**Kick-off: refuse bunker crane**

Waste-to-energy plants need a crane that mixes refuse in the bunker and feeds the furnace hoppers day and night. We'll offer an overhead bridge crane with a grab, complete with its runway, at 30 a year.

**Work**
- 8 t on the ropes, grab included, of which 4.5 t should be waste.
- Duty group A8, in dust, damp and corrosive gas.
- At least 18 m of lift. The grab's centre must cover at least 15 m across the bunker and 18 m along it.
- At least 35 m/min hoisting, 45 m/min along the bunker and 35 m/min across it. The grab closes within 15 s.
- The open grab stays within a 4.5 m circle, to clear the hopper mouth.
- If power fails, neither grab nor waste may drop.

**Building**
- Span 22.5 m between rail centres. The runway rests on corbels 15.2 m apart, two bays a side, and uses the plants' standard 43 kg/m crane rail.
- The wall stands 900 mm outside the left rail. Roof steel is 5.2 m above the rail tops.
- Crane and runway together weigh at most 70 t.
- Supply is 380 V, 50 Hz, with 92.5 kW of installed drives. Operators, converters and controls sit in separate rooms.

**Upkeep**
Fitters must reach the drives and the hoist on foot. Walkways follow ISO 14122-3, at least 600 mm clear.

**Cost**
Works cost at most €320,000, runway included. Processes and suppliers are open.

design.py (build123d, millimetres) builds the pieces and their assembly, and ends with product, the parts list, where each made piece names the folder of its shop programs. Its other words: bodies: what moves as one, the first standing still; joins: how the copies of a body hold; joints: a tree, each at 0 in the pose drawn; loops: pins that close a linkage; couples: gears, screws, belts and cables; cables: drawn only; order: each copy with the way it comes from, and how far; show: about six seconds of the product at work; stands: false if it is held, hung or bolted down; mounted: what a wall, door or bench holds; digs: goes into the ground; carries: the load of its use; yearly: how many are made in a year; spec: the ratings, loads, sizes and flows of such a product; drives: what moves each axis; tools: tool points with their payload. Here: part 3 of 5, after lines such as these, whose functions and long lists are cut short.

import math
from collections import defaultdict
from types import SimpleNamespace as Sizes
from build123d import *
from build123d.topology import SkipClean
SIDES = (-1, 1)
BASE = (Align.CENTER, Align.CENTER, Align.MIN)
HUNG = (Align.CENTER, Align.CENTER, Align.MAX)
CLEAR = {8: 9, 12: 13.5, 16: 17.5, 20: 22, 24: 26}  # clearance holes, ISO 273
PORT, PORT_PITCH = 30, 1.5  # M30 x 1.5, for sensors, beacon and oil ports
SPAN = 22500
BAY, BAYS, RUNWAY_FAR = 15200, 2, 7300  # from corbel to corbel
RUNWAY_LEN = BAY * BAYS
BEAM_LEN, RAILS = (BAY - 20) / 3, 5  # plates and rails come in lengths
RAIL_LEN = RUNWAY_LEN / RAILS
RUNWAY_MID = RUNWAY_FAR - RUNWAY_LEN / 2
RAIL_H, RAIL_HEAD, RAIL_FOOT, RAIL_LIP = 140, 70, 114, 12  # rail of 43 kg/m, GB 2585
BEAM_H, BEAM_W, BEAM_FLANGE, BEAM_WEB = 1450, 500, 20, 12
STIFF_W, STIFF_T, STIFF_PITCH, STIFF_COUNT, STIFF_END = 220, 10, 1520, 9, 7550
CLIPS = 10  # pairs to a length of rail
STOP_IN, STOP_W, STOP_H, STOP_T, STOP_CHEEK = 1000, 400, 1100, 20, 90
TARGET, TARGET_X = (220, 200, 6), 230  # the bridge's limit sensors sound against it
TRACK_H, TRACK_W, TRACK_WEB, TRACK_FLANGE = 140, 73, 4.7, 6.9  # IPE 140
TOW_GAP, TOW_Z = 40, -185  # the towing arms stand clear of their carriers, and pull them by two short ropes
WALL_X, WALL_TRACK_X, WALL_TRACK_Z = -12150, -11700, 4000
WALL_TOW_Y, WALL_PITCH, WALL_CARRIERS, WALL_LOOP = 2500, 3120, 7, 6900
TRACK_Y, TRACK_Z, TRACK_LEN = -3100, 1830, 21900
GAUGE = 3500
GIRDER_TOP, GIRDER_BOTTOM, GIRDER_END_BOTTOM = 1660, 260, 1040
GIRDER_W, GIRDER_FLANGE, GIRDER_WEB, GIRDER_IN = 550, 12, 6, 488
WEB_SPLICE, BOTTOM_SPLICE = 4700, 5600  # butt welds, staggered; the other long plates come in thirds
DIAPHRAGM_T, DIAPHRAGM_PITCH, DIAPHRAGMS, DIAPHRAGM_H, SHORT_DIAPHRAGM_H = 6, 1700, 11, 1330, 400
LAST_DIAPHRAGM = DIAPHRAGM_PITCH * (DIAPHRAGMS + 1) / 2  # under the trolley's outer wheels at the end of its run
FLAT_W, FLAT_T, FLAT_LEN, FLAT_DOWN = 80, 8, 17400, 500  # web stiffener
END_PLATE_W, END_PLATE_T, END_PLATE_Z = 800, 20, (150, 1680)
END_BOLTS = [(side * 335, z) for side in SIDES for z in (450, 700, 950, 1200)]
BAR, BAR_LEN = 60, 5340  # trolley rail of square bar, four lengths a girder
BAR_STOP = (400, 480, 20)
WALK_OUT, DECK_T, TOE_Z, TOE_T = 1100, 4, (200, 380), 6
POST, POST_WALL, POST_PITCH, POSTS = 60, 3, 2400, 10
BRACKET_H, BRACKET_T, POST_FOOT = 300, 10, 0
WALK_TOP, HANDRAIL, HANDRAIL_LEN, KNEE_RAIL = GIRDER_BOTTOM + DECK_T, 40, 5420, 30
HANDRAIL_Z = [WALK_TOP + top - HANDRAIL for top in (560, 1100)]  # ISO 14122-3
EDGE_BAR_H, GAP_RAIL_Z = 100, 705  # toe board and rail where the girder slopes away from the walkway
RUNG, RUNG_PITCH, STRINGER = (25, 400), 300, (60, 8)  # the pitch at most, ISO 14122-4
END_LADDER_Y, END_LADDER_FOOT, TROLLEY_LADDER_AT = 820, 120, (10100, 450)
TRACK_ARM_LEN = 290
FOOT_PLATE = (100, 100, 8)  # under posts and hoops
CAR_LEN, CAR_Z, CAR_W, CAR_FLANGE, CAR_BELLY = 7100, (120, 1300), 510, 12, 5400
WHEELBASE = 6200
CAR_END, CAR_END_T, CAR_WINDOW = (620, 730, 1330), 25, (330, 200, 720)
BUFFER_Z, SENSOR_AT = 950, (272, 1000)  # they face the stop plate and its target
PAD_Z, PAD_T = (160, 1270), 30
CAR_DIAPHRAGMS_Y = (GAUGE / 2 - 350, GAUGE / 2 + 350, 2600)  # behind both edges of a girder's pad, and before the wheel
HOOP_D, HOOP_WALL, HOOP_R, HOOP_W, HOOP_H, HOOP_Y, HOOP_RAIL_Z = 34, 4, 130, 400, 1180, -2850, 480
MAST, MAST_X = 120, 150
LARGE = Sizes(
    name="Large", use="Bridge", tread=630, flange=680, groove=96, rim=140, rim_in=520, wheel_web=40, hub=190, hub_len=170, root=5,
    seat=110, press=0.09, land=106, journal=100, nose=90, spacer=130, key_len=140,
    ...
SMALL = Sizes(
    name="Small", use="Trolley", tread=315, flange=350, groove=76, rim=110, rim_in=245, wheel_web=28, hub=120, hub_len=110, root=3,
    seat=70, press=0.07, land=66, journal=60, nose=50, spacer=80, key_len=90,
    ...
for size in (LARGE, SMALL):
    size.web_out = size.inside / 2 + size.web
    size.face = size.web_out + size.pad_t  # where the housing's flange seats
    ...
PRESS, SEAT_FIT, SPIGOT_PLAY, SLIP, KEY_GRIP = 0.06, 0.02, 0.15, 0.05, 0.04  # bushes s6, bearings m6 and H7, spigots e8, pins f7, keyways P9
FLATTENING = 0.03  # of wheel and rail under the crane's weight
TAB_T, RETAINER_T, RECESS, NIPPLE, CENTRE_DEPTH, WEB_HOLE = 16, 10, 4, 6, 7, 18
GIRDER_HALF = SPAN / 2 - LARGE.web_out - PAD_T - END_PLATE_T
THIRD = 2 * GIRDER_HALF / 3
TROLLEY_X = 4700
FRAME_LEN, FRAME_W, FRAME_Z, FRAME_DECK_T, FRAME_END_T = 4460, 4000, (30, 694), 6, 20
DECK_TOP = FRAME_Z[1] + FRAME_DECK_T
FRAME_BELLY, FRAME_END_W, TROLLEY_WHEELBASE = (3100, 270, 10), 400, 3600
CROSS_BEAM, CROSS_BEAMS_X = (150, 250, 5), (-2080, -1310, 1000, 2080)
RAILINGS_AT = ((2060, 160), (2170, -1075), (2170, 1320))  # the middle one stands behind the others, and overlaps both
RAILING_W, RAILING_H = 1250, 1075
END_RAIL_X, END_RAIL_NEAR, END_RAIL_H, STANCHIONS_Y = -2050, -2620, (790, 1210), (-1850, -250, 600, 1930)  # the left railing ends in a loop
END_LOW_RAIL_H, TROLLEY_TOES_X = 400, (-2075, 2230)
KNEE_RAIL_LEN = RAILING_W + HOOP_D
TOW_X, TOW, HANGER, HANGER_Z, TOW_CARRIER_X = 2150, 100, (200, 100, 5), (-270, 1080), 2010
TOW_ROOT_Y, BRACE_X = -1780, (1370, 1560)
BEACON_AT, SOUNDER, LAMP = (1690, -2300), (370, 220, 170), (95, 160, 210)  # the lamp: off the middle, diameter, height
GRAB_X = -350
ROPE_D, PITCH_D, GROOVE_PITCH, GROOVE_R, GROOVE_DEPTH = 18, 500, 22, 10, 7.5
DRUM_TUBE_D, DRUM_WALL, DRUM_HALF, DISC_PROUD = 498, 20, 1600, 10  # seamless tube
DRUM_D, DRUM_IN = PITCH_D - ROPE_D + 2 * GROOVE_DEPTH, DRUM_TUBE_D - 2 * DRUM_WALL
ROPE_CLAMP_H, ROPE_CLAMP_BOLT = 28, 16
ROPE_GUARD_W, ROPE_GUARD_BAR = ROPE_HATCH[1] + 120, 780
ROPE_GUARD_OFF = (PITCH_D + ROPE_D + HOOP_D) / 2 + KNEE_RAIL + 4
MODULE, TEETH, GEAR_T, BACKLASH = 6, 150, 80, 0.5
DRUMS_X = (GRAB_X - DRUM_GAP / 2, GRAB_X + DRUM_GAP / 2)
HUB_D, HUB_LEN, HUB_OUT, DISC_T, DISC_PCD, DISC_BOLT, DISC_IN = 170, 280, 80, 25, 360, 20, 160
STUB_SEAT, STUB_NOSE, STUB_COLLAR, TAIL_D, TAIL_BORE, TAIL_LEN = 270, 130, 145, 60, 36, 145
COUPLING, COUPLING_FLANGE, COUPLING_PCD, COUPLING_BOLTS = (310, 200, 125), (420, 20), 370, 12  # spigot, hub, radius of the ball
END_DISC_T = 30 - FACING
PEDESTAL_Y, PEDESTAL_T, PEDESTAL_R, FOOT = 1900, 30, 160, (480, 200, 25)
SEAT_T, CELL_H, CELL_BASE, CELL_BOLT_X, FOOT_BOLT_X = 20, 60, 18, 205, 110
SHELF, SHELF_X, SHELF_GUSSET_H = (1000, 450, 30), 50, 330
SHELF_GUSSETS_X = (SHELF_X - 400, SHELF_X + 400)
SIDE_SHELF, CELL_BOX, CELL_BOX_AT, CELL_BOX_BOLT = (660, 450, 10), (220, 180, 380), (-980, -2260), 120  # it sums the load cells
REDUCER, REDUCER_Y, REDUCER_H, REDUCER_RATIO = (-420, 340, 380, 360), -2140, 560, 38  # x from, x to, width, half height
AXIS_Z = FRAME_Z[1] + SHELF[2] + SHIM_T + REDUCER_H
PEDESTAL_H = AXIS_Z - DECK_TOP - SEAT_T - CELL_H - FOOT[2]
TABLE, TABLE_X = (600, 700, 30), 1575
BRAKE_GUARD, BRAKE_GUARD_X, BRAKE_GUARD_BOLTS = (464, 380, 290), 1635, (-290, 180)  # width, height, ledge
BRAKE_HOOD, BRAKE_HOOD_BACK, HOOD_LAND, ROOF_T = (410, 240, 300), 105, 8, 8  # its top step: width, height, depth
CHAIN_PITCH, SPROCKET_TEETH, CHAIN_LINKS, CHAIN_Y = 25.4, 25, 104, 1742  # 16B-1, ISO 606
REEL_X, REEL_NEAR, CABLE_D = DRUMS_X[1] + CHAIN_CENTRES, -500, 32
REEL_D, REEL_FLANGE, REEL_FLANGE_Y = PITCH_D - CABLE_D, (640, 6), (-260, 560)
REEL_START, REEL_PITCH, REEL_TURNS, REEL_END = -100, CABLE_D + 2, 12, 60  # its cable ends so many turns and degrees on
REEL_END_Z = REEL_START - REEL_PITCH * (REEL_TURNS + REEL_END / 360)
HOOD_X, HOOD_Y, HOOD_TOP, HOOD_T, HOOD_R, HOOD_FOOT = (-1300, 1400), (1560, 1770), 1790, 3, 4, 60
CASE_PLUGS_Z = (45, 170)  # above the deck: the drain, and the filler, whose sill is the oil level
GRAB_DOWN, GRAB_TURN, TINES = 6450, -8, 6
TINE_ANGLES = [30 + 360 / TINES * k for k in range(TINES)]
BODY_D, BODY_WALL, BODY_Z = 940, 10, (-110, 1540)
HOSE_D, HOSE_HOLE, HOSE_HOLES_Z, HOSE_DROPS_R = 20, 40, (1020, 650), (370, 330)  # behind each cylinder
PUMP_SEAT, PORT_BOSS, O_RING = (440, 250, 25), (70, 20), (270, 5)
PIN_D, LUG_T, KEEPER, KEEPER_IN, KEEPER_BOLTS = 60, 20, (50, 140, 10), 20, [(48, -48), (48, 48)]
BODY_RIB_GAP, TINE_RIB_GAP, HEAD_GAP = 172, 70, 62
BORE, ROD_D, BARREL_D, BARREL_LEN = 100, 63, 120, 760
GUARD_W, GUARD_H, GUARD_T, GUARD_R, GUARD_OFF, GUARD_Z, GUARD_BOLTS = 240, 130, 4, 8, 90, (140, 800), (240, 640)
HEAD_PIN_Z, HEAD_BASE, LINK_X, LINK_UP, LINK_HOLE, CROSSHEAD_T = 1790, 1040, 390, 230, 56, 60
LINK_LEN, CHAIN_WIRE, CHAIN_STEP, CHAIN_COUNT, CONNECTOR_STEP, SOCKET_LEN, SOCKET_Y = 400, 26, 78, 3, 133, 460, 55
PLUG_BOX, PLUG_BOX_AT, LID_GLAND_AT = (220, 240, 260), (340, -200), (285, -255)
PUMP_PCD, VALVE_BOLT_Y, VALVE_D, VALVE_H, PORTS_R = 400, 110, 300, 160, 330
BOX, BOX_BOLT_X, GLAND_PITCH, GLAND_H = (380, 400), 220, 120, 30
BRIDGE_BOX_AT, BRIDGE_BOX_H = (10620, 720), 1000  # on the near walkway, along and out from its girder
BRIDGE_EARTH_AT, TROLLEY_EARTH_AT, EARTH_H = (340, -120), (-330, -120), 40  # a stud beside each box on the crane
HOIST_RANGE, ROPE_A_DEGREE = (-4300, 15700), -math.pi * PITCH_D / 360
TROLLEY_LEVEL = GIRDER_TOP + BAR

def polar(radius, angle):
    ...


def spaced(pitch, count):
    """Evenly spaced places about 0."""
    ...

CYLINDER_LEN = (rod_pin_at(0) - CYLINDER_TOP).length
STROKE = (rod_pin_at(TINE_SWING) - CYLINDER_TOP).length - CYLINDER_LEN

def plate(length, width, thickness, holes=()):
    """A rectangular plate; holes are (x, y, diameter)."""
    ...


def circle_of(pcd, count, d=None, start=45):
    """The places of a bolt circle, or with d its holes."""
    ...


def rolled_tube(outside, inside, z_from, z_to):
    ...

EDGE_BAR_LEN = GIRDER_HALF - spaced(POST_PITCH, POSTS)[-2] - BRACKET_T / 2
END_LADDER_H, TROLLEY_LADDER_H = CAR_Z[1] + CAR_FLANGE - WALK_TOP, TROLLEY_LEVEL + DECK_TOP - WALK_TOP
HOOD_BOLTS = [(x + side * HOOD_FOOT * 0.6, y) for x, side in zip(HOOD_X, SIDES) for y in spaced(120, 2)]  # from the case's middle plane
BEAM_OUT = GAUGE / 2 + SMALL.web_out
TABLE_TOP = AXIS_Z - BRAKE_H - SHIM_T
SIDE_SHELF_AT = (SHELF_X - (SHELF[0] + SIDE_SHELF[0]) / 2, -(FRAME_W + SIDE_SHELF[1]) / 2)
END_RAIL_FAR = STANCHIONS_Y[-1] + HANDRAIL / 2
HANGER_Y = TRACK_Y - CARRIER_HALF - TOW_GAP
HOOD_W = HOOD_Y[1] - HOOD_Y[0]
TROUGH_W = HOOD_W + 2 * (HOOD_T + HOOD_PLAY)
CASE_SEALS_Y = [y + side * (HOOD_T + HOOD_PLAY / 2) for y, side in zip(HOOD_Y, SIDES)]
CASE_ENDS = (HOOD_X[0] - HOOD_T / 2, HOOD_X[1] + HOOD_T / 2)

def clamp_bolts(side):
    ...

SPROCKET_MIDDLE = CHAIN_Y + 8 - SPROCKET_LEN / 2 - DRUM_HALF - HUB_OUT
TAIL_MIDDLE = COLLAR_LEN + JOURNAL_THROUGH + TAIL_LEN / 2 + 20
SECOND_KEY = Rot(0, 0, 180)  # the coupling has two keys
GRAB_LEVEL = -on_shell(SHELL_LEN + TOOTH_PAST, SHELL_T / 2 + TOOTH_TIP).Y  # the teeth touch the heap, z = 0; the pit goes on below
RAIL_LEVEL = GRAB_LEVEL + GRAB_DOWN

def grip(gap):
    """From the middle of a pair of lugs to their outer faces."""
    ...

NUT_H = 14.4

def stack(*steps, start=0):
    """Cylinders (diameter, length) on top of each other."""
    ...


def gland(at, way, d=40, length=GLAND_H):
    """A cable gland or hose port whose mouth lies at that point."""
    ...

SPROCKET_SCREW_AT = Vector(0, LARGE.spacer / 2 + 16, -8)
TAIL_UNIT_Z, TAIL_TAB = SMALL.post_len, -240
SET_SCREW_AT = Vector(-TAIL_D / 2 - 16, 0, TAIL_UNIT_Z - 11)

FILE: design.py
def make_rope_clamp():
    """A bridge from its heel on the drum to the rope in its groove, so that the bolt between them presses the rope and can follow it."""
    nose, heel, under = -GROOVE_PITCH - ROPE_D / 2 - 3, 2 * GROOVE_PITCH, 5
    with BuildPart() as part:
        with BuildSketch(Plane.XZ):
            Polygon((nose, under), (heel - 12, under), (heel - 12, 0), (heel, 0), (heel, ROPE_CLAMP_H), (nose, ROPE_CLAMP_H), align=None)
            with Locations((-GROOVE_PITCH, (PITCH_D - DRUM_D) / 2 - 0.5)):
                Circle(ROPE_D / 2, mode=Mode.SUBTRACT)
        extrude(amount=25, both=True)
        Hole(CLEAR[ROPE_CLAMP_BOLT] / 2)
    return part.part


CABLE_CLAMP_H = REEL_END_Z + REEL_FLANGE_Y[1] - REEL_FLANGE[1] / 2


def make_cable_clamp():
    """It stands on the cable drum's flange; the cable runs along y."""
    with BuildPart() as part:
        with BuildSketch(Plane.XZ):
            with Locations((1 - CABLE_D / 2, 0)):
                Rectangle(50, CABLE_CLAMP_H + CABLE_D / 2, align=Align.MIN)
            with Locations((0, CABLE_CLAMP_H)):
                Circle(CABLE_D / 2 + 1, mode=Mode.SUBTRACT)
                Rectangle(CABLE_D, CABLE_D, align=(Align.MAX, Align.MIN), mode=Mode.SUBTRACT)
        extrude(amount=20, both=True)
    return part.part


def make_earth_stud():
    return stack((30, EARTH_H - 15), (12, 15))


def box_gland(k, height):
    return Vector((k % 3 - 1) * GLAND_PITCH, (k // 3 - 1) * GLAND_PITCH, height + GLAND_H)


def junction_box(height):
    """With terminals inside, and the emergency stop button on its door."""
    with BuildPart() as part:
        Box(*BOX, height, align=BASE)
        fillet(part.edges().filter_by(Axis.Z), 15)
        add(Pos(0, 0, 3) * plate(2 * BOX_BOLT_X + 40, 80, 6, [(side * BOX_BOLT_X, 0, CLEAR[12]) for side in SIDES]))
        with Locations((0, -BOX[1] / 2, height / 2)):
            Box(BOX[0] - 60, 16, height - 80)
        add(gland((0, -BOX[1] / 2 - 45, height - 120), (0, -1, 0), 40, 40))
        add([gland(box_gland(k, height), (0, 0, 1), 76) for k in range(9)])
    return part.part


BEACON_SOCKET = Vector(0, SOUNDER[1] / 2 + GLAND_H, 80)


def make_beacon():
    """A sounder with a sloping shoulder and louvres, and the lamp on top."""
    (width, depth, height), (lamp_x, lamp_d, lamp_h) = SOUNDER, LAMP
    with BuildPart() as part:
        Box(*SOUNDER, align=BASE)
        chamfer(part.edges().group_by(Axis.Z)[-1].sort_by(Axis.X)[0], width / 2, height / 3, reference=part.faces().sort_by(Axis.Z)[-1])
        fillet(part.edges().filter_by(Axis.Z), 40)
        with Locations((lamp_x, 0, height)):
            Cylinder(lamp_d / 2, lamp_h, align=BASE)
        fillet(part.edges().sort_by(Axis.Z)[-1], lamp_d / 3)
        with Locations(*[(0, -depth / 2, 60 + z) for z in spaced(28, 3)]):
            Box(width - 120, 16, 12, mode=Mode.SUBTRACT)
        add([stack((PORT, 14), start=-14), gland(BEACON_SOCKET, (0, 1, 0), 20)])
    return part.part


PUMP_SOCKET, PUMP_OUTLET = Vector(0, -235, 480), Vector(0, 200, 60)


O_RING_R, O_RING_GROOVE = sum(O_RING) / 2, (6.5, 4)  # squeezed 20%, filled 76%


def make_o_ring():
    with BuildPart() as part:
        Torus(O_RING_R, O_RING[1] / 2)
    return part.part


def make_pump_motor():
    with BuildPart() as part:
        add(stack((PUMP_SEAT[0], 20), (260, 90), (300, 420), (340, 170)))
        with BuildSketch(Plane.XY.offset(110)):
            with PolarLocations(155, 20):
                Rectangle(26, 6)
        extrude(amount=420)
        with Locations((0, -215, 380)):
            Box(140, 140, 140)
        add([gland(PUMP_SOCKET, (0, 0, 1)), gland(PUMP_OUTLET, (0, 0, 1), 36, 40)])
        with Locations(*circle_of(PUMP_PCD, 4)):
            Cylinder(CLEAR[16] / 2, 20, align=BASE, mode=Mode.SUBTRACT)
        (width, depth), outside = O_RING_GROOVE, O_RING[0] + 2 * O_RING[1]
        add(rolled_tube(outside, outside - 2 * width, 0, depth), mode=Mode.SUBTRACT)
    return part.part


def make_pump():
    """Suction strainer, pump and bell housing; they hang in the oil."""
    return stack((90, 110), (50, 40), (190, 220), (248, 120), start=-490)


def make_oil_filter():
    return stack((24, 250), (PORT, 20), (46, 15), (110, 260), (36, 30), start=-270)


def make_oil_switch():
    return stack((18, 305), (PORT, 20), (50, 60), start=-325)


def make_drain_plug():
    return stack((PORT, 18), (36, 10), start=-18)


def make_hose_grommet():
    """z = 0 is the housing's outside."""
    with BuildPart() as part:
        add(stack((HOSE_HOLE + 6, 3), (HOSE_HOLE, BODY_WALL + 0.5), (HOSE_HOLE + 14, 4), start=-BODY_WALL - 3.5))
        Hole(HOSE_D / 2)
    return part.part


VALVE_PORTS_Z, HOSE_Y = (-50, -110), (-28, 28)


def make_valve_block():
    """It hangs under the lid, with two ports toward each cylinder."""
    with BuildPart() as part:
        Cylinder(VALVE_D / 2, VALVE_H, align=HUNG)
        for angle in TINE_ANGLES:
            add([gland(Vector(VALVE_D / 2 + 25, y, z).rotate(Axis.Z, angle), polar(1, angle), 28, 25) for y, z in zip(HOSE_Y, VALVE_PORTS_Z)])
        with Locations(*[(0, side * VALVE_BOLT_Y) for side in SIDES]):
            Hole(16 / 2, 28)
    return part.part


PLUG_WAY = Vector(math.cos(math.radians(25)), 0, math.sin(math.radians(25)))
PLUG_SOCKET = Vector(PLUG_BOX[0] / 2, 0, 150) + PLUG_WAY * 130


def make_plug_box():
    with BuildPart() as part:
        Box(*PLUG_BOX, align=BASE)
        chamfer(part.edges().group_by(Axis.Z)[-1], 25)
        add(gland(PLUG_SOCKET, PLUG_WAY, 80, 150))
    return part.part


CYLINDER_PORTS = [Vector(-BARREL_D / 2 - 25, y, z) for y, z in zip(HOSE_Y, (115, 605))]  # one beyond each end of the piston's run
PISTON_Z = 130


def make_cylinder_barrel():
    """Along z from its eye, with ports toward the body and two pads for the guard."""
    with BuildPart() as part:
        add(stack((70, 40), (BARREL_D, BARREL_LEN - 70), start=30))
        Cylinder(50, BODY_RIB_GAP - 2, rotation=(90, 0, 0))
        add([gland(port, (-1, 0, 0), 30, 35) for port in CYLINDER_PORTS])
        add([gland((GUARD_OFF, 0, z), (1, 0, 0), 40, 28) for z in GUARD_BOLTS])
        with Locations(*[Plane((GUARD_OFF, 0, z), z_dir=(1, 0, 0)) for z in GUARD_BOLTS]):
            Hole(12 / 2, 30)
        add(stack((BORE, STROKE + 70), (ROD_D + 0.1, 400), start=PISTON_Z), mode=Mode.SUBTRACT)
        Cylinder(PIN_D / 2 + SLIP / 2, BODY_RIB_GAP, rotation=(90, 0, 0), mode=Mode.SUBTRACT)
    return part.part


def make_cylinder_rod():
    with BuildPart() as part:
        add(stack((BORE - 0.1, 70), (ROD_D, CYLINDER_LEN - PISTON_Z - 110), start=PISTON_Z))
        with Locations((0, 0, CYLINDER_LEN)):
            Cylinder(55, TINE_RIB_GAP - 2, rotation=(90, 0, 0))
            Cylinder(PIN_D / 2 + SLIP / 2, TINE_RIB_GAP, rotation=(90, 0, 0), mode=Mode.SUBTRACT)
    return part.part


EYE_R = 45


def eye(y):
    """A forged eye for the chain."""
    return Pos(0, y) * Torus(EYE_R, CHAIN_WIRE / 2, rotation=(0, 90, 0), mode=Mode.PRIVATE)


def make_rope_link():
    """Clevis with its bolt, and an eye for the chain."""
    neck = LINK_LEN - 2 * EYE_R + 20
    with BuildPart() as part:
        with BuildSketch():
            Circle(85)
            Polygon((-85, 0), (85, 0), (100, 190), (35, neck), (-35, neck), (-100, 190), align=None)
        extrude(amount=grip(HEAD_GAP), both=True)
        Box(300, 230, HEAD_GAP, mode=Mode.SUBTRACT)
        Cylinder((LINK_HOLE - 0.6) / 2, 2 * grip(HEAD_GAP) + 70)
        with BuildSketch(Plane.XY.offset(grip(HEAD_GAP)), Plane.YX.offset(grip(HEAD_GAP))):
            RegularPolygon(45, 6, major_radius=False)
        extrude(amount=25)
        add(eye(LINK_LEN - EYE_R + CHAIN_WIRE / 2))
    return part.part


CHAIN_LEN = CHAIN_COUNT * (CHAIN_STEP + 1) - 1


def oval_link(step):
    """Along y; what hangs in it bears at 0 and at step."""
    with BuildPart() as link:
        with BuildSketch(mode=Mode.PRIVATE) as oval:
            with Locations((0, step / 2)):
                SlotOverall(step + CHAIN_WIRE, 64, rotation=90)
        path = oval.sketch.wire()
        with BuildSketch(Plane(path @ 0, z_dir=path % 0)):
            RegularPolygon(CHAIN_WIRE / 2, 8)
        sweep(path=path)
    return link.part


def make_connecting_link():
    """Two forged halves, which a pin with its locking sleeve closes round an eye and the chain."""
    with BuildPart() as part:
        add(oval_link(CONNECTOR_STEP))
        add(Plane((0, CONNECTOR_STEP / 2, 0), z_dir=(1, 0, 0)) * stack((24, 4), (50, 36), (36, 28), (50, 36), (24, 4), start=-54))
    return part.part


def make_lifting_chain():
    link = oval_link(CHAIN_STEP)
    with BuildPart() as part:
        for k in range(CHAIN_COUNT):
            add(Pos(0, k * (CHAIN_STEP + 1)) * Rot(0, 90 * (k + 1), 0) * link)
    return part.part


def make_wedge_socket():
    """Two wedge pockets over one eye."""
    with BuildPart() as part:
        add(eye(EYE_R - CHAIN_WIRE / 2))
        with BuildSketch():
            Polygon((-25, 70), (25, 70), (60, 170), (25, SOCKET_LEN), (-25, SOCKET_LEN), (-60, 170), align=None)
        extrude(amount=SOCKET_Y + 25, both=True)
        with Locations((0, SOCKET_LEN)):
            Box(200, 520, 2 * SOCKET_Y - 50, mode=Mode.SUBTRACT)
    return part.part


# ======== Putting it together: each copy's place, body, joins and way in

X, Y, Z = Vector(1, 0, 0), Vector(0, 1, 0), Vector(0, 0, 1)
places, bodies, joins, groups = defaultdict(list), defaultdict(list), [], []
joints, couples, loops, drives, mounted = [], [], [], [], []
bodies["runway"] = []


def across_x(x, y, z):
    """A plate upright across X (its x along Y), or a bar along X."""
    return Pos(x, y, z) * Location(Plane.YZ)


def across_y(x, y, z):
    """A plate upright across Y, or a bar along -Y."""
    return Pos(x, y, z) * Location(Plane.XZ)


def facing(at, way, x_dir=None):
    return Location(Plane(at, x_dir=x_dir, z_dir=way))


def point(frame, *at):
    return [round(v, 10) for v in (frame * Pos(Vector(*at))).position]


def heading(frame, way):
    return [round(v, 10) for v in (frame * Pos(Vector(way).normalized())).position - frame.position]


def join(how, copy, *others):
    joins.extend([copy, other, how] for other in others)


def covering(lengths, pitch, at):
    """Of lengths that lie end to end about 0, the one at that place."""
    return lengths[int(at / pitch + len(lengths) / 2)]


def hinge(name, on, frame, **words):
    """A body of that name turns about the frame's z."""
    joints.append({"name": name, "type": "hinge", "on": on, "moves": name, "at": point(frame, 0, 0, 0), "axis": heading(frame, Z), **words})

class Group:
    """What is built aside as one. Places and ways count in its frame."""

    def __init__(self, name, frame, body):
        self.name, self.frame, self.body, self.steps = name, frame, body, []

    def copy(self, piece, at, body=None):
        places[piece].append(self.frame * at)
        name = f"{piece}-{len(places[piece])}"
        bodies[body or self.body].append(name)
        return name

    def step(self, names, way, travel, then=()):
        """then: further moves on the way out."""
        moves = [Vector(way).normalized() * travel, *then]
        path = [[round(v * move.length, 3) for v in heading(self.frame, move)] for move in moves]
        self.steps.append({"put": names, "path": path} if then else {"put": names, "from": heading(self.frame, way), "travel": travel})

    def put(self, piece, at, way, travel, body=None, then=(), **held):
        """One copy, or a list of them in one step; held: weld=[copies], press=[copies] and so on."""
        names = [self.copy(piece, place, body) for place in (at if isinstance(at, list) else [at])]
        self.step([*names], way, travel, then)
        for name in names:
            for how, others in held.items():
                join(how, name, *others)
        return names if isinstance(at, list) else names[0]

    def slide_on(self, piece, at, travel, body=None, **held):
        """It comes along its own z, as bolts and rings do."""
        return self.put(piece, at, heading(at[0] if isinstance(at, list) else at, Z), travel, body, **held)

    def butted(self, parts, way, travel, weld):
        """Lengths (piece, place) that are welded end to end; weld: for each, what else it is welded to."""
        names = []
        for (piece, at), others in zip(parts, weld):
            names.append(self.put(piece, at, way, travel, weld=[*others, *names[-1:]]))
        return names

    def on_feet(self, piece, at, feet, deck):
        """A post or hoop on foot plates; feet: how far along its x they lie."""
        plates = self.put("Foot plate", [at * Pos(x, 0, FOOT_PLATE[2] / 2) for x in feet], Z, 100, weld=[deck])
        return self.put(piece, at * Pos(0, 0, FOOT_PLATE[2]), Z, 300, weld=plates)

    def ladder(self, stringer, foot, height, weld):
        """Welded on the bench; whoever climbs it looks along the foot's x."""
        bench, count = Group(f"ladder {len(groups)}", self.frame * foot, self.body), math.ceil(height / RUNG_PITCH)
        first = bench.put(stringer, across_y(0, -(RUNG[1] + STRINGER[1]) / 2, 0), Y, 100, weld=weld)
        rungs = bench.put("Ladder rung", [across_y(0, 0, height * (k + 1) / count) for k in range(count)], Y, 100, weld=[first])
        bench.put(stringer, across_y(0, (RUNG[1] + STRINGER[1]) / 2, 0), Y, 100, weld=[*weld, *rungs])
        self.take(bench, Z, 300)

    def unit(self, at, way, travel, *parts, then=()):
        """The parts (piece, body) of one bought unit."""
        names = [self.copy(piece, at, body) for piece, body in parts]
        self.step(names, way, travel, then)
        return names

    def bolts(self, d, length, frame, spots, then=(), body=None):
        """Grade 10.9, tightened to torque. In tapped holes they are set with locking compound, which no join names"""
        return self.slide_on(f"Bolt M{d}x{length}", [frame * Pos(*spot) for spot in spots], length + 5, body, then=then)

    def bolts_and_nuts(self, frame, spots, thickness):
        self.bolts(12, 5 * math.ceil((thickness + NUT_H + 2) / 5), frame, spots)
        self.slide_on("Nut M12", [frame * Pos(*spot, -thickness) * Rot(180, 0, 0) for spot in spots], 30)

    def box(self, piece, foot, thickness, deck=None, earth_at=None):
        """A junction box on its two bolts; beside it, the earth stud of that deck."""
        self.put(piece, foot, Z, 1800 if deck else 900)
        self.bolts_and_nuts(foot * Pos(0, 0, 6), [(way * BOX_BOLT_X, 0) for way in SIDES], 6 + thickness)
        if deck:
            self.on_feet("Earth stud", foot * Pos(*earth_at), [0], deck)

    def lay(self, piece, at, how, body=None, **held):
        name = self.copy(piece, at, body)
        self.steps.append({"put": [name], "in_place": how})
        for kind, others in held.items():
            join(kind, name, *others)
        return name

    def take(self, other, way, travel, then=()):
        groups.append({"group": other.name, "steps": other.steps})
        self.step(["@" + other.name], way, travel, then)


BRIDGE = Pos(0, 0, RAIL_LEVEL)
TROLLEY = BRIDGE * Pos(TROLLEY_X, 0, TROLLEY_LEVEL)
GRAB = Pos(TROLLEY_X + GRAB_X, 0, GRAB_LEVEL) * Rot(0, 0, GRAB_TURN)
site = Group("site", BRIDGE, "runway")


def build_bay(name, frame, inward):
    """A welded beam from corbel to corbel, on which the ends of its lower flange lie."""
    bay, web_z, thirds = Group(name, frame, "runway"), -RAIL_H - BEAM_H / 2, spaced(BEAM_LEN, 3)
    lower = bay.butted([("Runway flange", Pos(0, y, BEAM_FLANGE / 2 - RAIL_H - BEAM_H)) for y in thirds], Z, 500, [[]] * 3)
    webs = bay.butted([("Runway web", across_x(0, y, web_z)) for y in thirds], Z, 1500, zip(lower))
    upper = bay.butted([("Runway flange", Pos(0, y, -RAIL_H - BEAM_FLANGE / 2)) for y in thirds], Z, 500, zip(webs))
    for way in SIDES:
        for y in [-STIFF_END, STIFF_END] + spaced(STIFF_PITCH, STIFF_COUNT) * (way == inward):
            at = Pos(way * BEAM_WEB / 2, y) * Rot(0, 0, 90 - 90 * way) * across_y(0, 0, web_z)
            bay.put("Runway stiffener", at, way * X, 400, weld=[covering(lengths, BEAM_LEN, y) for lengths in (webs, upper)])
    site.take(bay, Z, 500)
    mounted.extend(lower[::2])  # welded to the plates that are cast into the corbels
    return upper


def build_runway(side):
    hub = Pos(side * SPAN / 2, RUNWAY_MID)
    tops = [top for k, y in enumerate(spaced(BAY, BAYS), 1) for top in build_bay(f"bay {k} {side:+}", BRIDGE * hub * Pos(0, y), -side)]
    rails = site.butted([("Runway rail", hub * Pos(0, y)) for y in spaced(RAIL_LEN, RAILS)], Z, 500, [[]] * RAILS)
    stations = [y for y in spaced(RAIL_LEN / CLIPS, RAILS * CLIPS) if abs(y) < RUNWAY_LEN / 2 - STOP_IN]
    for way in SIDES:
        clips = site.put("Rail clip", [hub * Pos(way * RAIL_FOOT / 2, y, -RAIL_H) * Rot(0, 0, 90 - 90 * way) for y in stations], way * X, 60)
        for clip, y in zip(clips, stations):
            join("weld", clip, covering(tops, BAY / 3, y))
            join("clamp", clip, covering(rails, RAIL_LEN, y))
    for end, top in zip(SIDES, (tops[0], tops[-1])):
        stop = hub * Rot(0, 0, 90 - 90 * end) * Pos(0, RUNWAY_LEN / 2 - STOP_IN)
        cheeks = site.put("Runway stop cheek", [stop * across_x(way * STOP_CHEEK, STOP_T, 0) for way in SIDES], Z, 500, weld=[top])
        face = site.put("Runway stop plate", stop * across_y(0, STOP_T / 2, (STOP_H + STOP_T) / 2), -end * Y, 300, weld=cheeks)
        if side < 0:
            site.put("Sensor target", stop * across_y(end * TARGET_X, STOP_T + TARGET[2] / 2, SENSOR_AT[1]), Z, 300, weld=[face])
    return rails


def fit_bearing(group, s, seat, journal, turning, through):
    """Bearing and seals go into their housing on the bench; warmed to 80 C, it slides over the shaft's end. seat is the housing's frame."""
    width, face, out = s.bearing[2], Pos(0, 0, s.cap_t), Vector(heading(seat, Z))
    box = Group(f"{turning} bearing {len(groups)}", group.frame * seat * Rot(0, 0, 90 * through), group.body)
    case = box.put(f"{s.name} {'open' if through else 'blind'} housing", Pos(), Z, 100)
    _, inner = box.unit(Pos(0, 0, -width), -Z, 100, (f"{s.name} bearing outer", None), (f"{s.name} bearing inner", turning))
    box.put(f"{s.name} inner seal", Pos(0, 0, -width - 4 - s.seal_w), -Z, 50, press=[case])
    if through:
        box.slide_on(f"{s.name} outer seal", face * Pos(0, 0, -s.outer_seal[1]), 50, press=[case])
    box.slide_on("Angled nipple" if through else "Grease nipple", face * Pos(0, s.nipple_at), 20)
    group.take(box, out, 600 if through else 250)
    join("press", inner, journal)
    group.bolts(s.bolt, s.bolt_len, seat * face, circle_of(s.pcd, 4), [out * 20, Z * -800] if s is SMALL else [])


def weld_pads(group, s, centre, webs, driven):
    """centre: the wheel's frame, z along its axle and y up; webs: on its -z and its +z side."""
    for way, web in zip(SIDES, webs):
        group.slide_on(f"{s.name} bearing pad", centre * Rot(0, 90 - 90 * way, 0) * Pos(0, 0, s.face - s.pad_t / 2), 100, weld=[web])
    if driven:
        group.slide_on(f"{s.name} torque post", centre * Pos(0, s.tab_at, s.web_out), 100, weld=[webs[1]])


def fit_wheel(group, s, centre, name, rail, driven):
    """The wheel set is built on the bench, and comes up through the webs' slots; a driven one takes its geared motor on the +z side."""
    use, out = s.use, heading(centre, Z)
    bench = Group(f"{name} set", group.frame * centre, name)
    axle_copy = bench.put(f"{use} drive axle" if driven else f"{use} axle", Pos(), Z, 100)
    bench.put(f"{use} wheel key", Pos(), X, 50, press=[axle_copy])
    wheel_copy = bench.slide_on(f"{use} wheel", Pos(), s.tip + s.hub_len, press=[axle_copy])
    bench.slide_on(f"{s.name} spacer", Pos(0, 0, s.hub_len / 2), s.tip)
    group.take(bench, -Z, s.flange)
    for way in SIDES:
        fit_bearing(group, s, centre * Rot(0, 90 - 90 * way, 0) * Pos(0, 0, s.face), axle_copy, name, driven and way > 0)
    hinge(name, group.body, group.frame * centre)
    couples.append({"follows": name, "drive": group.body, "friction": True, "between": [wheel_copy, rail]})
    if driven:
        seat = centre * Pos(0, 0, s.face)
        group.put(f"{use} drive key", seat * Pos(0, 0, s.gear_from + s.gear_t / 2), heading(seat, X), 40, name, press=[axle_copy])
        motor = group.unit(seat, out, s.gear_t + 20, (f"{use} geared motor", None), (f"{use} motor output", name))
        under_deck = [] if s is LARGE else [X * 250, Z * -800]
        group.bolts(s.tab_bolt, s.bolt_len, seat * Pos(0, 0, s.gear_from + TAB_T), [(0, s.tab_at)], under_deck)
        group.bolts(s.tab_bolt, s.bolt_len, centre * Pos(0, 0, s.tip + RETAINER_T), [(0, 0)], under_deck, name)
        return motor, group.frame * seat


def build_carriage(side, rails):
    """In its frame -x is inboard; the far wheel is driven."""
    car = Group(f"carriage {side:+}", BRIDGE * Pos(side * SPAN / 2, 0) * Rot(0, 0, 90 - 90 * side), "bridge")
    s, (low, high) = LARGE, CAR_Z
    top = car.put("Carriage top flange", Pos(0, 0, high + CAR_FLANGE / 2), Z, 100)
    ribs = car.put("Carriage diaphragm", [across_y(0, end * y, (low + high) / 2) for end in SIDES for y in CAR_DIAPHRAGMS_Y], -Z, 300, weld=[top])
    ribs += car.put("Large wheel rib", [across_y(0, y + way * s.rib_at, 0) for y in spaced(WHEELBASE, 2) for way in SIDES], -Z, 300, weld=[top])
    outer, inner = (car.put("Carriage web", across_x(way * (s.inside + s.web) / 2, 0, (low + high) / 2), way * X, 300, weld=[top, *ribs]) for way in (1, -1))
    car.put("Carriage bottom flange", Pos(0, 0, low - CAR_FLANGE / 2), -Z, 300, weld=[outer, inner])
    for end in SIDES:
        car.put("Carriage end plate", facing((0, end * (CAR_LEN + CAR_END_T) / 2, 0), Y, -X), end * Y, 300, weld=[top, outer, inner])
    car.put("Girder pad", [across_x(-s.web_out - PAD_T / 2, end * GAUGE / 2, sum(PAD_Z) / 2) for end in SIDES], -X, 300, weld=[inner])
    centres = {end: facing((0, side * end * WHEELBASE / 2, s.tread / 2 - FLATTENING), -X, -Y) for end in SIDES}
    for end, centre in centres.items():
        weld_pads(car, s, centre, (outer, inner), end > 0)
    deck, hoop_y = high + CAR_FLANGE, side * HOOP_Y
    step = car.on_feet("Step hoop", Pos(0, hoop_y, deck), spaced(HOOP_W, 2), top)
    car.put("Hoop gusset", across_y((HOOP_D - HOOP_W) / 2, hoop_y, deck), side * Y, 300, weld=[top, step])
    car.put("Hoop rail", across_x(-(HOOP_W + HOOP_D) / 2, hoop_y - side * (HOOP_D + KNEE_RAIL) / 2, deck + HOOP_RAIL_Z), -side * Y, 100, weld=[step])
    if side < 0:
        mast = car.put("Tow mast", Pos(MAST_X, -WALL_TOW_Y, deck), Z, 300, weld=[top])
        car.put("Mast arm", across_x(MAST_X + MAST / 2, -WALL_TOW_Y, WALL_TRACK_Z + TOW_Z), X, 300, weld=[mast])
    for end in SIDES:
        face = end * (CAR_LEN / 2 + CAR_END_T)
        car.slide_on("Bridge buffer", facing((0, face, BUFFER_Z), end * Y), 50)
        if side < 0:
            car.slide_on("Limit sensor", facing((-SENSOR_AT[0], face, SENSOR_AT[1]), end * Y), 80)
    hand = "left" if side < 0 else "right"
    near, far = (covering(rails, RAIL_LEN, end * WHEELBASE / 2 - RUNWAY_MID) for end in SIDES)
    fit_wheel(car, s, centres[-1], f"near {hand} wheel", near, False)
    motor, seat = fit_wheel(car, s, centres[1], f"far {hand} wheel", far, True)
    site.take(car, Z, 1500)
    return Sizes(motor=motor, seat=seat)


def weld_box_girder(g):
    """Built upside down on its top flange. Gives the lengths of top and bottom flange, and the end plates."""
    under, thirds, turn = GIRDER_TOP - GIRDER_FLANGE, spaced(THIRD, 3), Rot(0, 0, 180)
    tops = g.butted([("Girder top flange", Pos(x, 0, GIRDER_TOP - GIRDER_FLANGE / 2)) for x in thirds], Z, 100, [[]] * 3)
    kinds = dict.fromkeys(spaced(DIAPHRAGM_PITCH, DIAPHRAGMS), "Diaphragm")
    kinds |= dict.fromkeys([-LAST_DIAPHRAGM, *spaced(DIAPHRAGM_PITCH, DIAPHRAGMS + 1), LAST_DIAPHRAGM], "Short diaphragm")
    props = {x: g.put(piece, across_x(x, 0, under), -Z, 300, weld=[covering(tops, THIRD, x)]) for x, piece in kinds.items()}
    inner = [[name for x, name in props.items() if low < x < high] for low, high in ((-SPAN, -WEB_SPLICE), (-WEB_SPLICE, WEB_SPLICE), (WEB_SPLICE, SPAN))]
    webs = []
    for way in SIDES:
        y, line = way * (GIRDER_IN + GIRDER_WEB) / 2, Pos(0, way * (GIRDER_IN - FLAT_W) / 2, under - FLAT_DOWN)
        flats = g.butted([("Web stiffener", line * Pos(x, 0)) for x in spaced(FLAT_LEN / 3, 3)], way * Y, 300, [[]] * 3)
        lengths = [("Girder end web", turn * across_y(0, -y, 0)), ("Girder web", across_y(0, y, (GIRDER_TOP + GIRDER_BOTTOM) / 2)), ("Girder end web", across_y(0, y, 0))]
        webs.append(g.butted(lengths, way * Y, 300, [[top, flat, *ribs] for top, flat, ribs in zip(tops, flats, inner)]))
    lengths = [("Girder end flange", turn * across_y(0, 0, 0)), ("Girder bottom flange", Pos(0, 0, GIRDER_BOTTOM + GIRDER_FLANGE / 2)), ("Girder end flange", across_y(0, 0, 0))]
    bottoms = g.butted(lengths, -Z, 1000, zip(*webs))
    ends = []
    for end, k in zip(SIDES, (0, 2)):
        ends.append(g.put("Girder end plate", across_x(end * (GIRDER_HALF + END_PLATE_T / 2), 0, 0), end * X, 300, weld=[tops[k], bottoms[k], webs[0][k], webs[1][k]]))
        knees = [Pos(end * GIRDER_HALF, way * GIRDER_IN / 2) * Rot(0, 0, 90 + 90 * end) * across_y(0, 0, GIRDER_END_BOTTOM) for way in SIDES]
        g.put("Girder knee", knees, -Z, 1000, weld=[bottoms[k], ends[-1]])
    return tops, bottoms, ends


def build_girder(side):
    """In its frame +y is outboard, the walkway's side."""
    g = Group(f"girder {side:+}", BRIDGE * Pos(0, side * GAUGE / 2) * Rot(0, 0, 90 - 90 * side), "bridge")
    tops, bottoms, ends = weld_box_girder(g)
    quarters = spaced(BAR_LEN, 4)
    rails = g.butted([("Trolley rail", across_x(x - BAR_LEN / 2, 0, GIRDER_TOP + BAR / 2)) for x in quarters], Z, 300, [[covering(tops, THIRD, x)] for x in quarters])
    for end, top in zip(SIDES, tops[::2]):
        stop = Rot(0, 0, 90 - 90 * end) * Pos(2 * BAR_LEN, 0, GIRDER_TOP)
        face = g.put("Trolley stop plate", stop * across_x(BAR_STOP[2] / 2, 0, BAR_STOP[1] / 2), Z, 300, weld=[top])
        g.put("Trolley stop cheek", stop * across_y(BAR_STOP[2], 0, 0), Z, 600, weld=[top, face])
    stations, thirds, line = spaced(POST_PITCH, POSTS), spaced(THIRD, 3), WALK_OUT + TOE_T
    brackets = {x: g.put("Walkway bracket", across_x(x, 0, GIRDER_BOTTOM), -Z, 300, weld=[covering(bottoms, 2 * BOTTOM_SPLICE, x)]) for x in stations[1:-1]}
    lengths = [("Walkway box deck" if side < 0 < x else "Walkway deck", Pos(x, (WALK_OUT + GIRDER_W / 2) / 2, GIRDER_BOTTOM + DECK_T / 2)) for x in thirds]
    beside = (bottoms[:2], bottoms[1:2], bottoms[1:])
    decks = g.butted(lengths, Y, 1000, [flanges + [name for at, name in brackets.items() if abs(at - x) < THIRD / 2] for x, flanges in zip(thirds, beside)])
    for end, deck, end_plate in zip(SIDES, decks[::2], ends):
        under, over = (across_y(end * (GIRDER_HALF - EDGE_BAR_LEN / 2), (GIRDER_W + FLAT_T) / 2, z) for z in (GIRDER_BOTTOM - EDGE_BAR_H / 2, WALK_TOP + EDGE_BAR_H / 2))
        bar = g.put("Edge bar", under, -Z, 400, weld=[deck, end_plate, brackets[end * stations[-2]]])
        g.put("Edge bar", over, Y, 200, weld=[deck, end_plate])
        middle = across_x(end * (GIRDER_HALF - KNEE_RAIL_LEN / 2), (GIRDER_W + KNEE_RAIL) / 2, GAP_RAIL_Z)
        g.put("Knee rail", middle * Pos(0, 0, -KNEE_RAIL_LEN / 2), Y, 200, weld=[bottoms[1 + end], end_plate])
        if not side < 0 < end:  # there stands the junction box
            g.ladder("End stringer", Pos(end * (GIRDER_HALF - END_LADDER_FOOT), END_LADDER_Y, WALK_TOP) * Rot(0, 0, 90 - 90 * end), END_LADDER_H, [deck, end_plate])
        brackets[end * stations[-1]] = g.put("End bracket", across_x(end * stations[-1], 0, GIRDER_BOTTOM), -Z, 400, weld=[deck, bar])
    if side > 0:
        for end, deck, top in zip(SIDES, decks[::2], tops[::2]):  # one for each end of the trolley's run
            foot = Pos(end * TROLLEY_LADDER_AT[0], TROLLEY_LADDER_AT[1], WALK_TOP)
            g.ladder("Trolley stringer", foot * Rot(0, 0, -90), TROLLEY_LADDER_H, [deck, top])
    toes = g.butted([("Toe board", across_y(x, line - TOE_T / 2, sum(TOE_Z) / 2)) for x in thirds], Y, 300, [[decks[0], ends[0]], [decks[1]], [decks[2], ends[1]]])
    posts = [g.put("Track post" if side < 0 else "Railing post", Pos(x, line + POST / 2, POST_FOOT), Y, 300, weld=[covering(toes, THIRD, x), brackets[x]])
             for x in stations]
    for z in HANDRAIL_Z:
        if side > 0:
            for k, x in enumerate(stations[:-1]):
                g.put("Bay handrail", across_x(x + POST / 2, line + POST / 2, z + HANDRAIL / 2), Z, 200, weld=posts[k:k + 2])
            continue
        lengths = [("Handrail", across_x(x - HANDRAIL_LEN / 2, line - HANDRAIL / 2, z + HANDRAIL / 2)) for x in spaced(HANDRAIL_LEN, 4)]
        g.butted(lengths, Z, 200, [[post for post, at in zip(posts, stations) if abs(at - x) < HANDRAIL_LEN / 2] for x in spaced(HANDRAIL_LEN, 4)])
    beam = None
    if side < 0:
        arms = [g.put("Track arm", across_y(x, line + TRACK_ARM_LEN, TRACK_Z + (TRACK_H + POST) / 2), Z, 300, weld=[post]) for post, x in zip(posts, stations)]
        beam = g.put("Trolley festoon track", across_x(0, -TRACK_Y - GAUGE / 2, TRACK_Z), Y, 300, weld=arms)
        g.box("Bridge junction box", Pos(*BRIDGE_BOX_AT, WALK_TOP) * Rot(0, 0, -90), DECK_T, decks[2], BRIDGE_EARTH_AT)  # door and stop button face along the walkway
    site.take(g, Z, 3000)
    for end in SIDES:
        site.slide_on("Bolt M24x45", [facing((end * GIRDER_HALF, side * GAUGE / 2 + y, z), -end * X) for y, z in END_BOLTS], 50, "bridge")
    return Sizes(rails=rails[::side], track=beam)


def build_trolley_frame(t):
    s, (low, high) = SMALL, FRAME_Z
    middle = (low + high) / 2
    deck = t.put("Trolley deck", Pos(0, 0, DECK_TOP - FRAME_DECK_T / 2), Z, 100)
    beams = t.put("Cross beam", [across_y(x, GAUGE / 2 - s.web_out, high - CROSS_BEAM[1] / 2) for x in CROSS_BEAMS_X], -Z, 300, weld=[deck])
    outer = {}
    for side in SIDES:
        y = side * GAUGE / 2
        inner = t.put("Trolley web", across_y(0, y - side * (s.inside + s.web) / 2, middle), side * Y, 600, weld=[deck, *beams])
        ribs = t.put("Trolley diaphragm", [across_x(x, y, middle) for x in (DRUMS_X[0], *SHELF_GUSSETS_X, *CROSS_BEAMS_X[1:-1])], side * Y, 500, weld=[inner, deck])
        ribs += t.put("Small wheel rib", [across_x(x + way * s.rib_at, y, 0) for x in spaced(TROLLEY_WHEELBASE, 2) for way in SIDES], side * Y, 500, weld=[inner, deck])
        outer[side] = t.put("Trolley web", across_y(0, y + side * (s.inside + s.web) / 2, middle), side * Y, 300, weld=[deck, *ribs])
        t.put("Trolley bottom flange", Pos(0, y, low - FRAME_BELLY[2] / 2), -Z, 300, weld=[inner, outer[side]])
        for end in SIDES:
            t.put("Trolley end plate", across_x(end * (FRAME_LEN + FRAME_END_T) / 2, y, 0), end * X, 300, weld=[deck, inner, outer[side]])
            weld_pads(t, s, trolley_wheel_frame(side, end), (outer[side], inner), end < 0)
    gussets = t.put("Shelf gusset", [across_x(x, -BEAM_OUT, high) for x in SHELF_GUSSETS_X], -Y, 700, weld=[outer[-1]])
    shelf = t.put("Reducer shelf", Pos(SHELF_X, -(FRAME_W + SHELF[1]) / 2, high + SHELF[2] / 2), Z, 300, weld=[deck, *gussets])
    gusset = t.put("Shelf gusset", across_x(DRUMS_X[0], -BEAM_OUT, high), -Y, 700, weld=[outer[-1]])
    t.put("Side shelf", Pos(*SIDE_SHELF_AT, high + SIDE_SHELF[2] / 2), Z, 300, weld=[shelf, gusset])
    legs = t.put("Table leg", [across_x(TABLE_X + x, -BEAM_OUT, high) for x in (-260, 220)], -Y, 700, weld=[outer[-1]])
    t.put("Brake table", Pos(TABLE_X, REDUCER_Y, TABLE_TOP - TABLE[2] / 2), Z, 300, weld=legs)
    packing = DECK_TOP + FOOT_PLATE[2] / 2
    under = t.put("Foot plate", [Pos(TOW_X, y, packing) for y in (TOW_ROOT_Y - 55, 55 - FRAME_W / 2)], Z, 100, weld=[deck])
    brace = t.put("Tow brace", Pos(0, 0, packing), -Y, 1200, weld=[deck])
    beam = t.put("Tow beam", across_y(TOW_X, TOW_ROOT_Y, DECK_TOP + FOOT_PLATE[2] + TOW / 2), Z, 300, weld=[*under, brace])
    t.put("Tow hanger", Pos(TOW_X, HANGER_Y - HANGER[1] / 2, HANGER_Z[0]), -Y, 300, weld=[beam])
    t.put("Trolley toe board", [across_x(x, 0, DECK_TOP + EDGE_BAR_H / 2) for x in TROLLEY_TOES_X], Z, 100, weld=[deck])
    spots = [(x, y, DECK_TOP, deck) for x, y in RAILINGS_AT]
    for x, y, z, base in spots + [(TOW_X, (TOW_ROOT_Y + HANGER_Y) / 2, DECK_TOP + FOOT_PLATE[2] + TOW, beam)]:
        rail = t.on_feet("Trolley railing", Pos(x, y, z) * Rot(0, 0, 90), spaced(RAILING_W, 2), base)
        t.put("Knee rail", across_y(x + (KNEE_RAIL + HOOP_D) / 2, y + KNEE_RAIL_LEN / 2, z + RAILING_H / 2 + 20), X, 100, weld=[rail])
    posts = [t.on_feet("Stanchion", Pos(END_RAIL_X + (HOOP_D + HANDRAIL) / 2, y, DECK_TOP), [0], deck) for y in STANCHIONS_Y]
    rail = t.put("End rail", across_x(END_RAIL_X, 0, DECK_TOP), -X, 100, weld=posts)
    t.put("End knee rail", across_y(END_RAIL_X, END_RAIL_FAR, DECK_TOP + END_RAIL_H[0]), -X, 100, weld=[rail, *posts[1:]])
    t.put("End knee rail", across_y(END_RAIL_X, END_RAIL_FAR, DECK_TOP + END_LOW_RAIL_H), -X, 100, weld=posts)
    for x, y in pedestal_spots():
        height = SEAT_T + CELL_H if x == REEL_X else SEAT_T
        t.put("Reel stool" if x == REEL_X else "Load cell seat", Pos(x, y - math.copysign(PEDESTAL_T / 2, y), DECK_TOP + height / 2), Z, 300, weld=[deck])
    trough = Group("gear trough", t.frame * GEAR_CASE, "trolley")
    band = trough.put("Gear trough", Pos(), Y, 100)
    for way, piece in zip(SIDES, ("Outer trough cheek", "Inner trough cheek")):
        trough.put(piece, Pos(0, 0, way * (TROUGH_W + HOOD_T) / 2), way * Z, 100, weld=[band, deck])
    ports = [facing((CASE_ENDS[0], DECK_TOP + height - AXIS_Z, 0), -X) for height in CASE_PLUGS_Z]
    trough.slide_on("Case boss", [port * Pos(0, 0, PORT_BOSS[1] / 2) for port in ports], 50, weld=[band])
    trough.slide_on("Drain plug", [port * Pos(0, 0, PORT_BOSS[1]) for port in ports], 50)
    t.take(trough, Z, 700)
    return deck


GEAR_CASE = across_y(0, sum(HOOD_Y) / 2, AXIS_Z)
REEL_SEAT_Y = REEL_NEAR - PEDESTAL_Y + DRUM_HALF
LEDGE_Z = TABLE_TOP - TABLE[2] / 2 + BRAKE_GUARD[1] + HOOD_T / 2
BEACON_Z = LEDGE_Z + BRAKE_HOOD[1] + ROOF_T


def pedestal_spots():
    return [(DRUMS_X[0], -PEDESTAL_Y), (REEL_X, REEL_SEAT_Y)] + [(x, PEDESTAL_Y) for x in (*DRUMS_X, REEL_X)]


def trolley_wheel_frame(side, end):
    return facing((end * TROLLEY_WHEELBASE / 2, side * GAUGE / 2, SMALL.tread / 2 - FLATTENING), -side * Y, side * X)


def build_drum(rig, name, frame, shell_piece, ends, **words):
    """ends: for each, the side of the drum's z, where the drum ends, and its stub shaft."""
    drum, roped = Group(name, rig.frame * frame, name), shell_piece == "Rope drum shell"
    shell = drum.put(shell_piece, Pos(), Z, 100)
    shells = {1: shell, -1: drum.put("Left-hand drum shell", Pos(), -Z, 100, weld=[shell]) if roped else shell}
    fitted = Sizes(name=name, shell=shells[-1], frame=drum.frame, stubs={}, journals={})
    if not roped:
        flanges = [drum.put("Cable drum flange", Pos(0, 0, -y), Z, 1200, weld=[shell]) for y in REEL_FLANGE_Y[::-1]]
        angle = REEL_END - 7
        drum.put("Cable clamp", Rot(0, 0, angle) * Pos(PITCH_D / 2, 0, REEL_END_Z - CABLE_CLAMP_H), polar(1, angle), 200, weld=flanges[:1])
    welded = []
    for way, half, stub_piece in ends:
        mouth, geared, hub = Rot(90 - 90 * way, 0, 0) * Pos(0, 0, half), roped and heading(frame, way * Z)[1] > 0, None
        if stub_piece == "Drive stub":
            drum.slide_on("Coupling disc", mouth * Pos(0, 0, -END_DISC_T / 2), 100, weld=[shells[way]])
        else:
            core = Group(f"{name} hub {way:+}", drum.frame * mouth, name)
            hub = core.put("Drum hub", Pos(0, 0, HUB_OUT), Z, 100)
            core.put("Drum disc", Pos(0, 0, -DISC_IN), -Z, 300, weld=[hub])
            piece, thickness = ("Gear disc", END_DISC_T) if geared else ("Drum disc", DISC_T)
            core.put(piece, Pos(0, 0, -thickness / 2), Z, 300, weld=[hub, shells[way]])
            drum.take(core, way * Z, 400)
        welded.append((mouth, geared, hub))
    for (way, _, stub_piece), (mouth, geared, hub) in zip(ends, welded):
        in_case = heading(frame, way * Z)[1] > 0
        if in_case:
            drum.slide_on("Drum seal" if roped else "Reel seal", mouth * Pos(0, 0, CASE_SEALS_Y[0] - DRUM_HALF), 200, "trolley")
        if geared:
            fitted.gear = drum.slide_on("Drum gear", mouth * Pos(0, 0, GEAR_T / 2), 150)
            drum.bolts(DISC_BOLT, 100, mouth * Pos(0, 0, GEAR_T), circle_of(DISC_PCD, 6, start=0))
        keyed = Group(f"{name} stub {way:+}", drum.frame * mouth * Pos(0, 0, HUB_OUT), name)
        stub_copy = fitted.stubs[way] = keyed.put(stub_piece, Pos(), Z, 100)
        if stub_piece == "Drive stub":
            keyed.put("Coupling key", Pos(0, 0, -HUB_OUT), X, 50, press=[stub_copy])
            keyed.put("Coupling key", SECOND_KEY * Pos(0, 0, -HUB_OUT), -X, 50, press=[stub_copy])
            hub, _ = keyed.unit(Pos(0, 0, -HUB_OUT), -Z, 200, ("Coupling hub", None), ("Coupling housing", None))
        else:
            keyed.put("Stub key", Pos(0, 0, -STUB_SEAT / 2), X, 50, press=[stub_copy])
        if stub_piece == "Tail stub":
            keyed.put("Tail key", Pos(0, 0, TAIL_MIDDLE), X, 50, press=[stub_copy])
        if stub_piece == "Chain stub":
            keyed.put("Sprocket key", Pos(0, 0, SPROCKET_MIDDLE), X, 50, press=[stub_copy])
            fitted.sprocket = keyed.put("Sprocket", Pos(0, 0, SPROCKET_MIDDLE), Z, 300)
            keyed.slide_on("Set screw", facing(SPROCKET_SCREW_AT + Z * SPROCKET_MIDDLE, Y), 30)
        join("press", stub_copy, hub)
        drum.take(keyed, way * Z, 300)
        if stub_piece == "Drive stub":
            drum.bolts(DISC_BOLT, 45, mouth * Pos(0, 0, COUPLING_FLANGE[1]), circle_of(COUPLING_PCD, COUPLING_BOLTS))
        if in_case:
            drum.slide_on("Stub seal", mouth * Pos(0, 0, CASE_SEALS_Y[1] - DRUM_HALF), 350, "trolley")
        fitted.journals[way] = frame * mouth * Pos(0, 0, PEDESTAL_Y - DRUM_HALF)
    for angle, z in (clamp_bolts(-1) + clamp_bolts(1)) * roped:
        foot = facing(polar(DRUM_D / 2, angle) + Z * z, polar(1, angle), Z * z)
        drum.slide_on("Rope clamp", foot, 50)
        drum.bolts(ROPE_CLAMP_BOLT, 45, foot * Pos(0, 0, ROPE_CLAMP_H), [(0, 0)])
    rig.take(drum, X, 100)
    hinge(name, "trolley", fitted.frame, **words)
    return fitted


def fit_pedestal(rig, piece, *ends):
    """ends: for each of its bearings the drum, the side of its z and what rides on that tail. Gives its soles, and the seats of those riders."""
    out = Vector(heading(ends[0][0].journals[ends[0][1]], Z))
    seats = [facing(drum.journals[way].position, out, Z.cross(out)) for drum, way, _ in ends]
    soles = [seat * facing((0, -PEDESTAL_H - FOOT[2], -PEDESTAL_T / 2), Y, X) for seat in seats]
    riders = {tail: seat for (_, _, tail), seat in zip(ends, seats) if tail}
    stand = Group(f"pedestal {len(groups)}", rig.frame, "trolley")
    middle = facing((seats[0].position + seats[-1].position) / 2, out, Z.cross(out))
    upright = stand.put(piece, middle * Pos(0, 0, -PEDESTAL_T / 2), Z, 100)
    stand.put("Pedestal foot", [sole * Pos(0, 0, FOOT[2] / 2) for sole in soles], -Z, 100, weld=[upright])
    for seat in riders.values():
        stand.slide_on("Small torque post", seat * Pos(0, TAIL_TAB), 100, weld=[upright])
    rig.take(stand, out, 700)
    for (drum, way, tail), seat in zip(ends, seats):
        fit_bearing(rig, LARGE, seat, drum.stubs[way], drum.name, bool(tail))
        if tail:
            rig.step([rig.copy(tail, seat), rig.copy(f"{tail} rotor", drum.journals[way], drum.name)], out, 150)
            rig.slide_on("Set screw", drum.journals[way] * facing(SET_SCREW_AT + X * SLIP / 2, -X), 30, drum.name)
            rig.bolts(12, 30, seat * Pos(0, 0, TAIL_UNIT_Z + TAB_T), [(0, TAIL_TAB)])
    return Sizes(soles=soles, riders=riders)


def set_down(t, rig, stands):
    """Drums and pedestals are lowered as one, and bolted."""
    t.take(rig, Z, 1500)
    for sole, side in ((sole, side) for stand in stands for sole in stand.soles for side in SIDES):
        t.bolts(16, 45, sole * Pos(0, 0, FOOT[2]), [(side * FOOT_BOLT_X, side * 60)], [Vector(heading(sole, X)) * side * 340, Z * 1500])


def build_winch(t, deck):
    """The drums with their guards. The hoist drum rests on two points only: its far bearing, and the coupling on the reducer's shaft."""
    pair = Group("rope drums", t.frame, "trolley")
    left = build_drum(pair, "twin drum", Pos(DRUMS_X[0], 0) * Rot(0, 0, 180) * across_y(0, 0, AXIS_Z) * Rot(0, 0, 180 / TEETH), "Rope drum shell",
                      [(way, DRUM_HALF, "Tail stub") for way in SIDES])
    right = build_drum(pair, "hoist drum", across_y(DRUMS_X[1], 0, AXIS_Z), "Rope drum shell", [(1, DRUM_HALF, "Drive stub"), (-1, DRUM_HALF, "Chain stub")],
                       range=[paid_out / ROPE_A_DEGREE for paid_out in HOIST_RANGE[::-1]])
    stands = [fit_pedestal(pair, "Gear pedestal", (left, 1, "Drum encoder"), (right, -1, None)), fit_pedestal(pair, "Pedestal", (left, -1, "Hoist limit switch"))]
    # The ropes pull evenly about the drums' middle, so these three cells always bear the same share of the load.
    cells = [Pos(sole.position - Z * CELL_H) for stand in stands for sole in stand.soles]
    for cell in cells:
        t.put("Load cell", cell, Z, 100)
        t.bolts(16, 35, cell * Pos(0, 0, CELL_BASE), [(side * CELL_BOLT_X, 0) for side in SIDES])
    set_down(t, pair, stands)
    single = Group("cable reel", t.frame, "trolley")
    reel = build_drum(single, "cable drum", across_y(REEL_X, 0, AXIS_Z), "Cable drum shell", [(1, -REEL_NEAR, "Tail stub"), (-1, DRUM_HALF, "Chain stub")])
    stands += [fit_pedestal(single, "Pedestal", (reel, 1, "Slip ring")), fit_pedestal(single, "Pedestal", (reel, -1, None))]
    set_down(t, single, stands[2:])
    for x, way in zip(DRUMS_X, SIDES):
        guard = t.on_feet("Rope guard", Pos(x + way * ROPE_GUARD_OFF, 0, DECK_TOP) * Rot(0, 0, 90), spaced(ROPE_GUARD_W, 2), deck)
        t.put("Rope guard bar", across_y(x + way * (ROPE_GUARD_OFF - (HOOP_D + KNEE_RAIL) / 2), ROPE_GUARD_BAR / 2, AXIS_Z), Z, 300, weld=[guard])
    chain = t.lay("Roller chain", across_y((DRUMS_X[1] + REEL_X) / 2, CHAIN_Y, AXIS_Z), "opened")
    hood = Group("gear hood", t.frame * GEAR_CASE, "trolley")
    band = hood.put("Gear hood", Pos(), Y, 100)
    for way, piece in zip(SIDES, ("Outer hood cheek", "Inner hood cheek")):
        hood.put(piece, Pos(0, 0, way * (HOOD_W + HOOD_T) / 2), way * Z, 100, weld=[band])
    t.take(hood, Z, 700)
    t.bolts_and_nuts(Pos(GEAR_CASE.position + Z * HOOD_T), HOOD_BOLTS, 2 * HOOD_T)
    couples.extend([
        {"follows": "twin drum", "drive": "hoist drum", "ratio": 1, "between": [left.gear, right.gear]},
        {"follows": "cable drum", "drive": "hoist drum", "between": [reel.sprocket, right.sprocket], "belt": chain},
        {"follows": "hoist", "drive": "hoist drum", "ratio": ROPE_A_DEGREE, "drum": right.shell}])
    return Sizes(left=left, right=right, reel=reel, cells=cells, riders={tail: seat for stand in stands for tail, seat in stand.riders.items()})
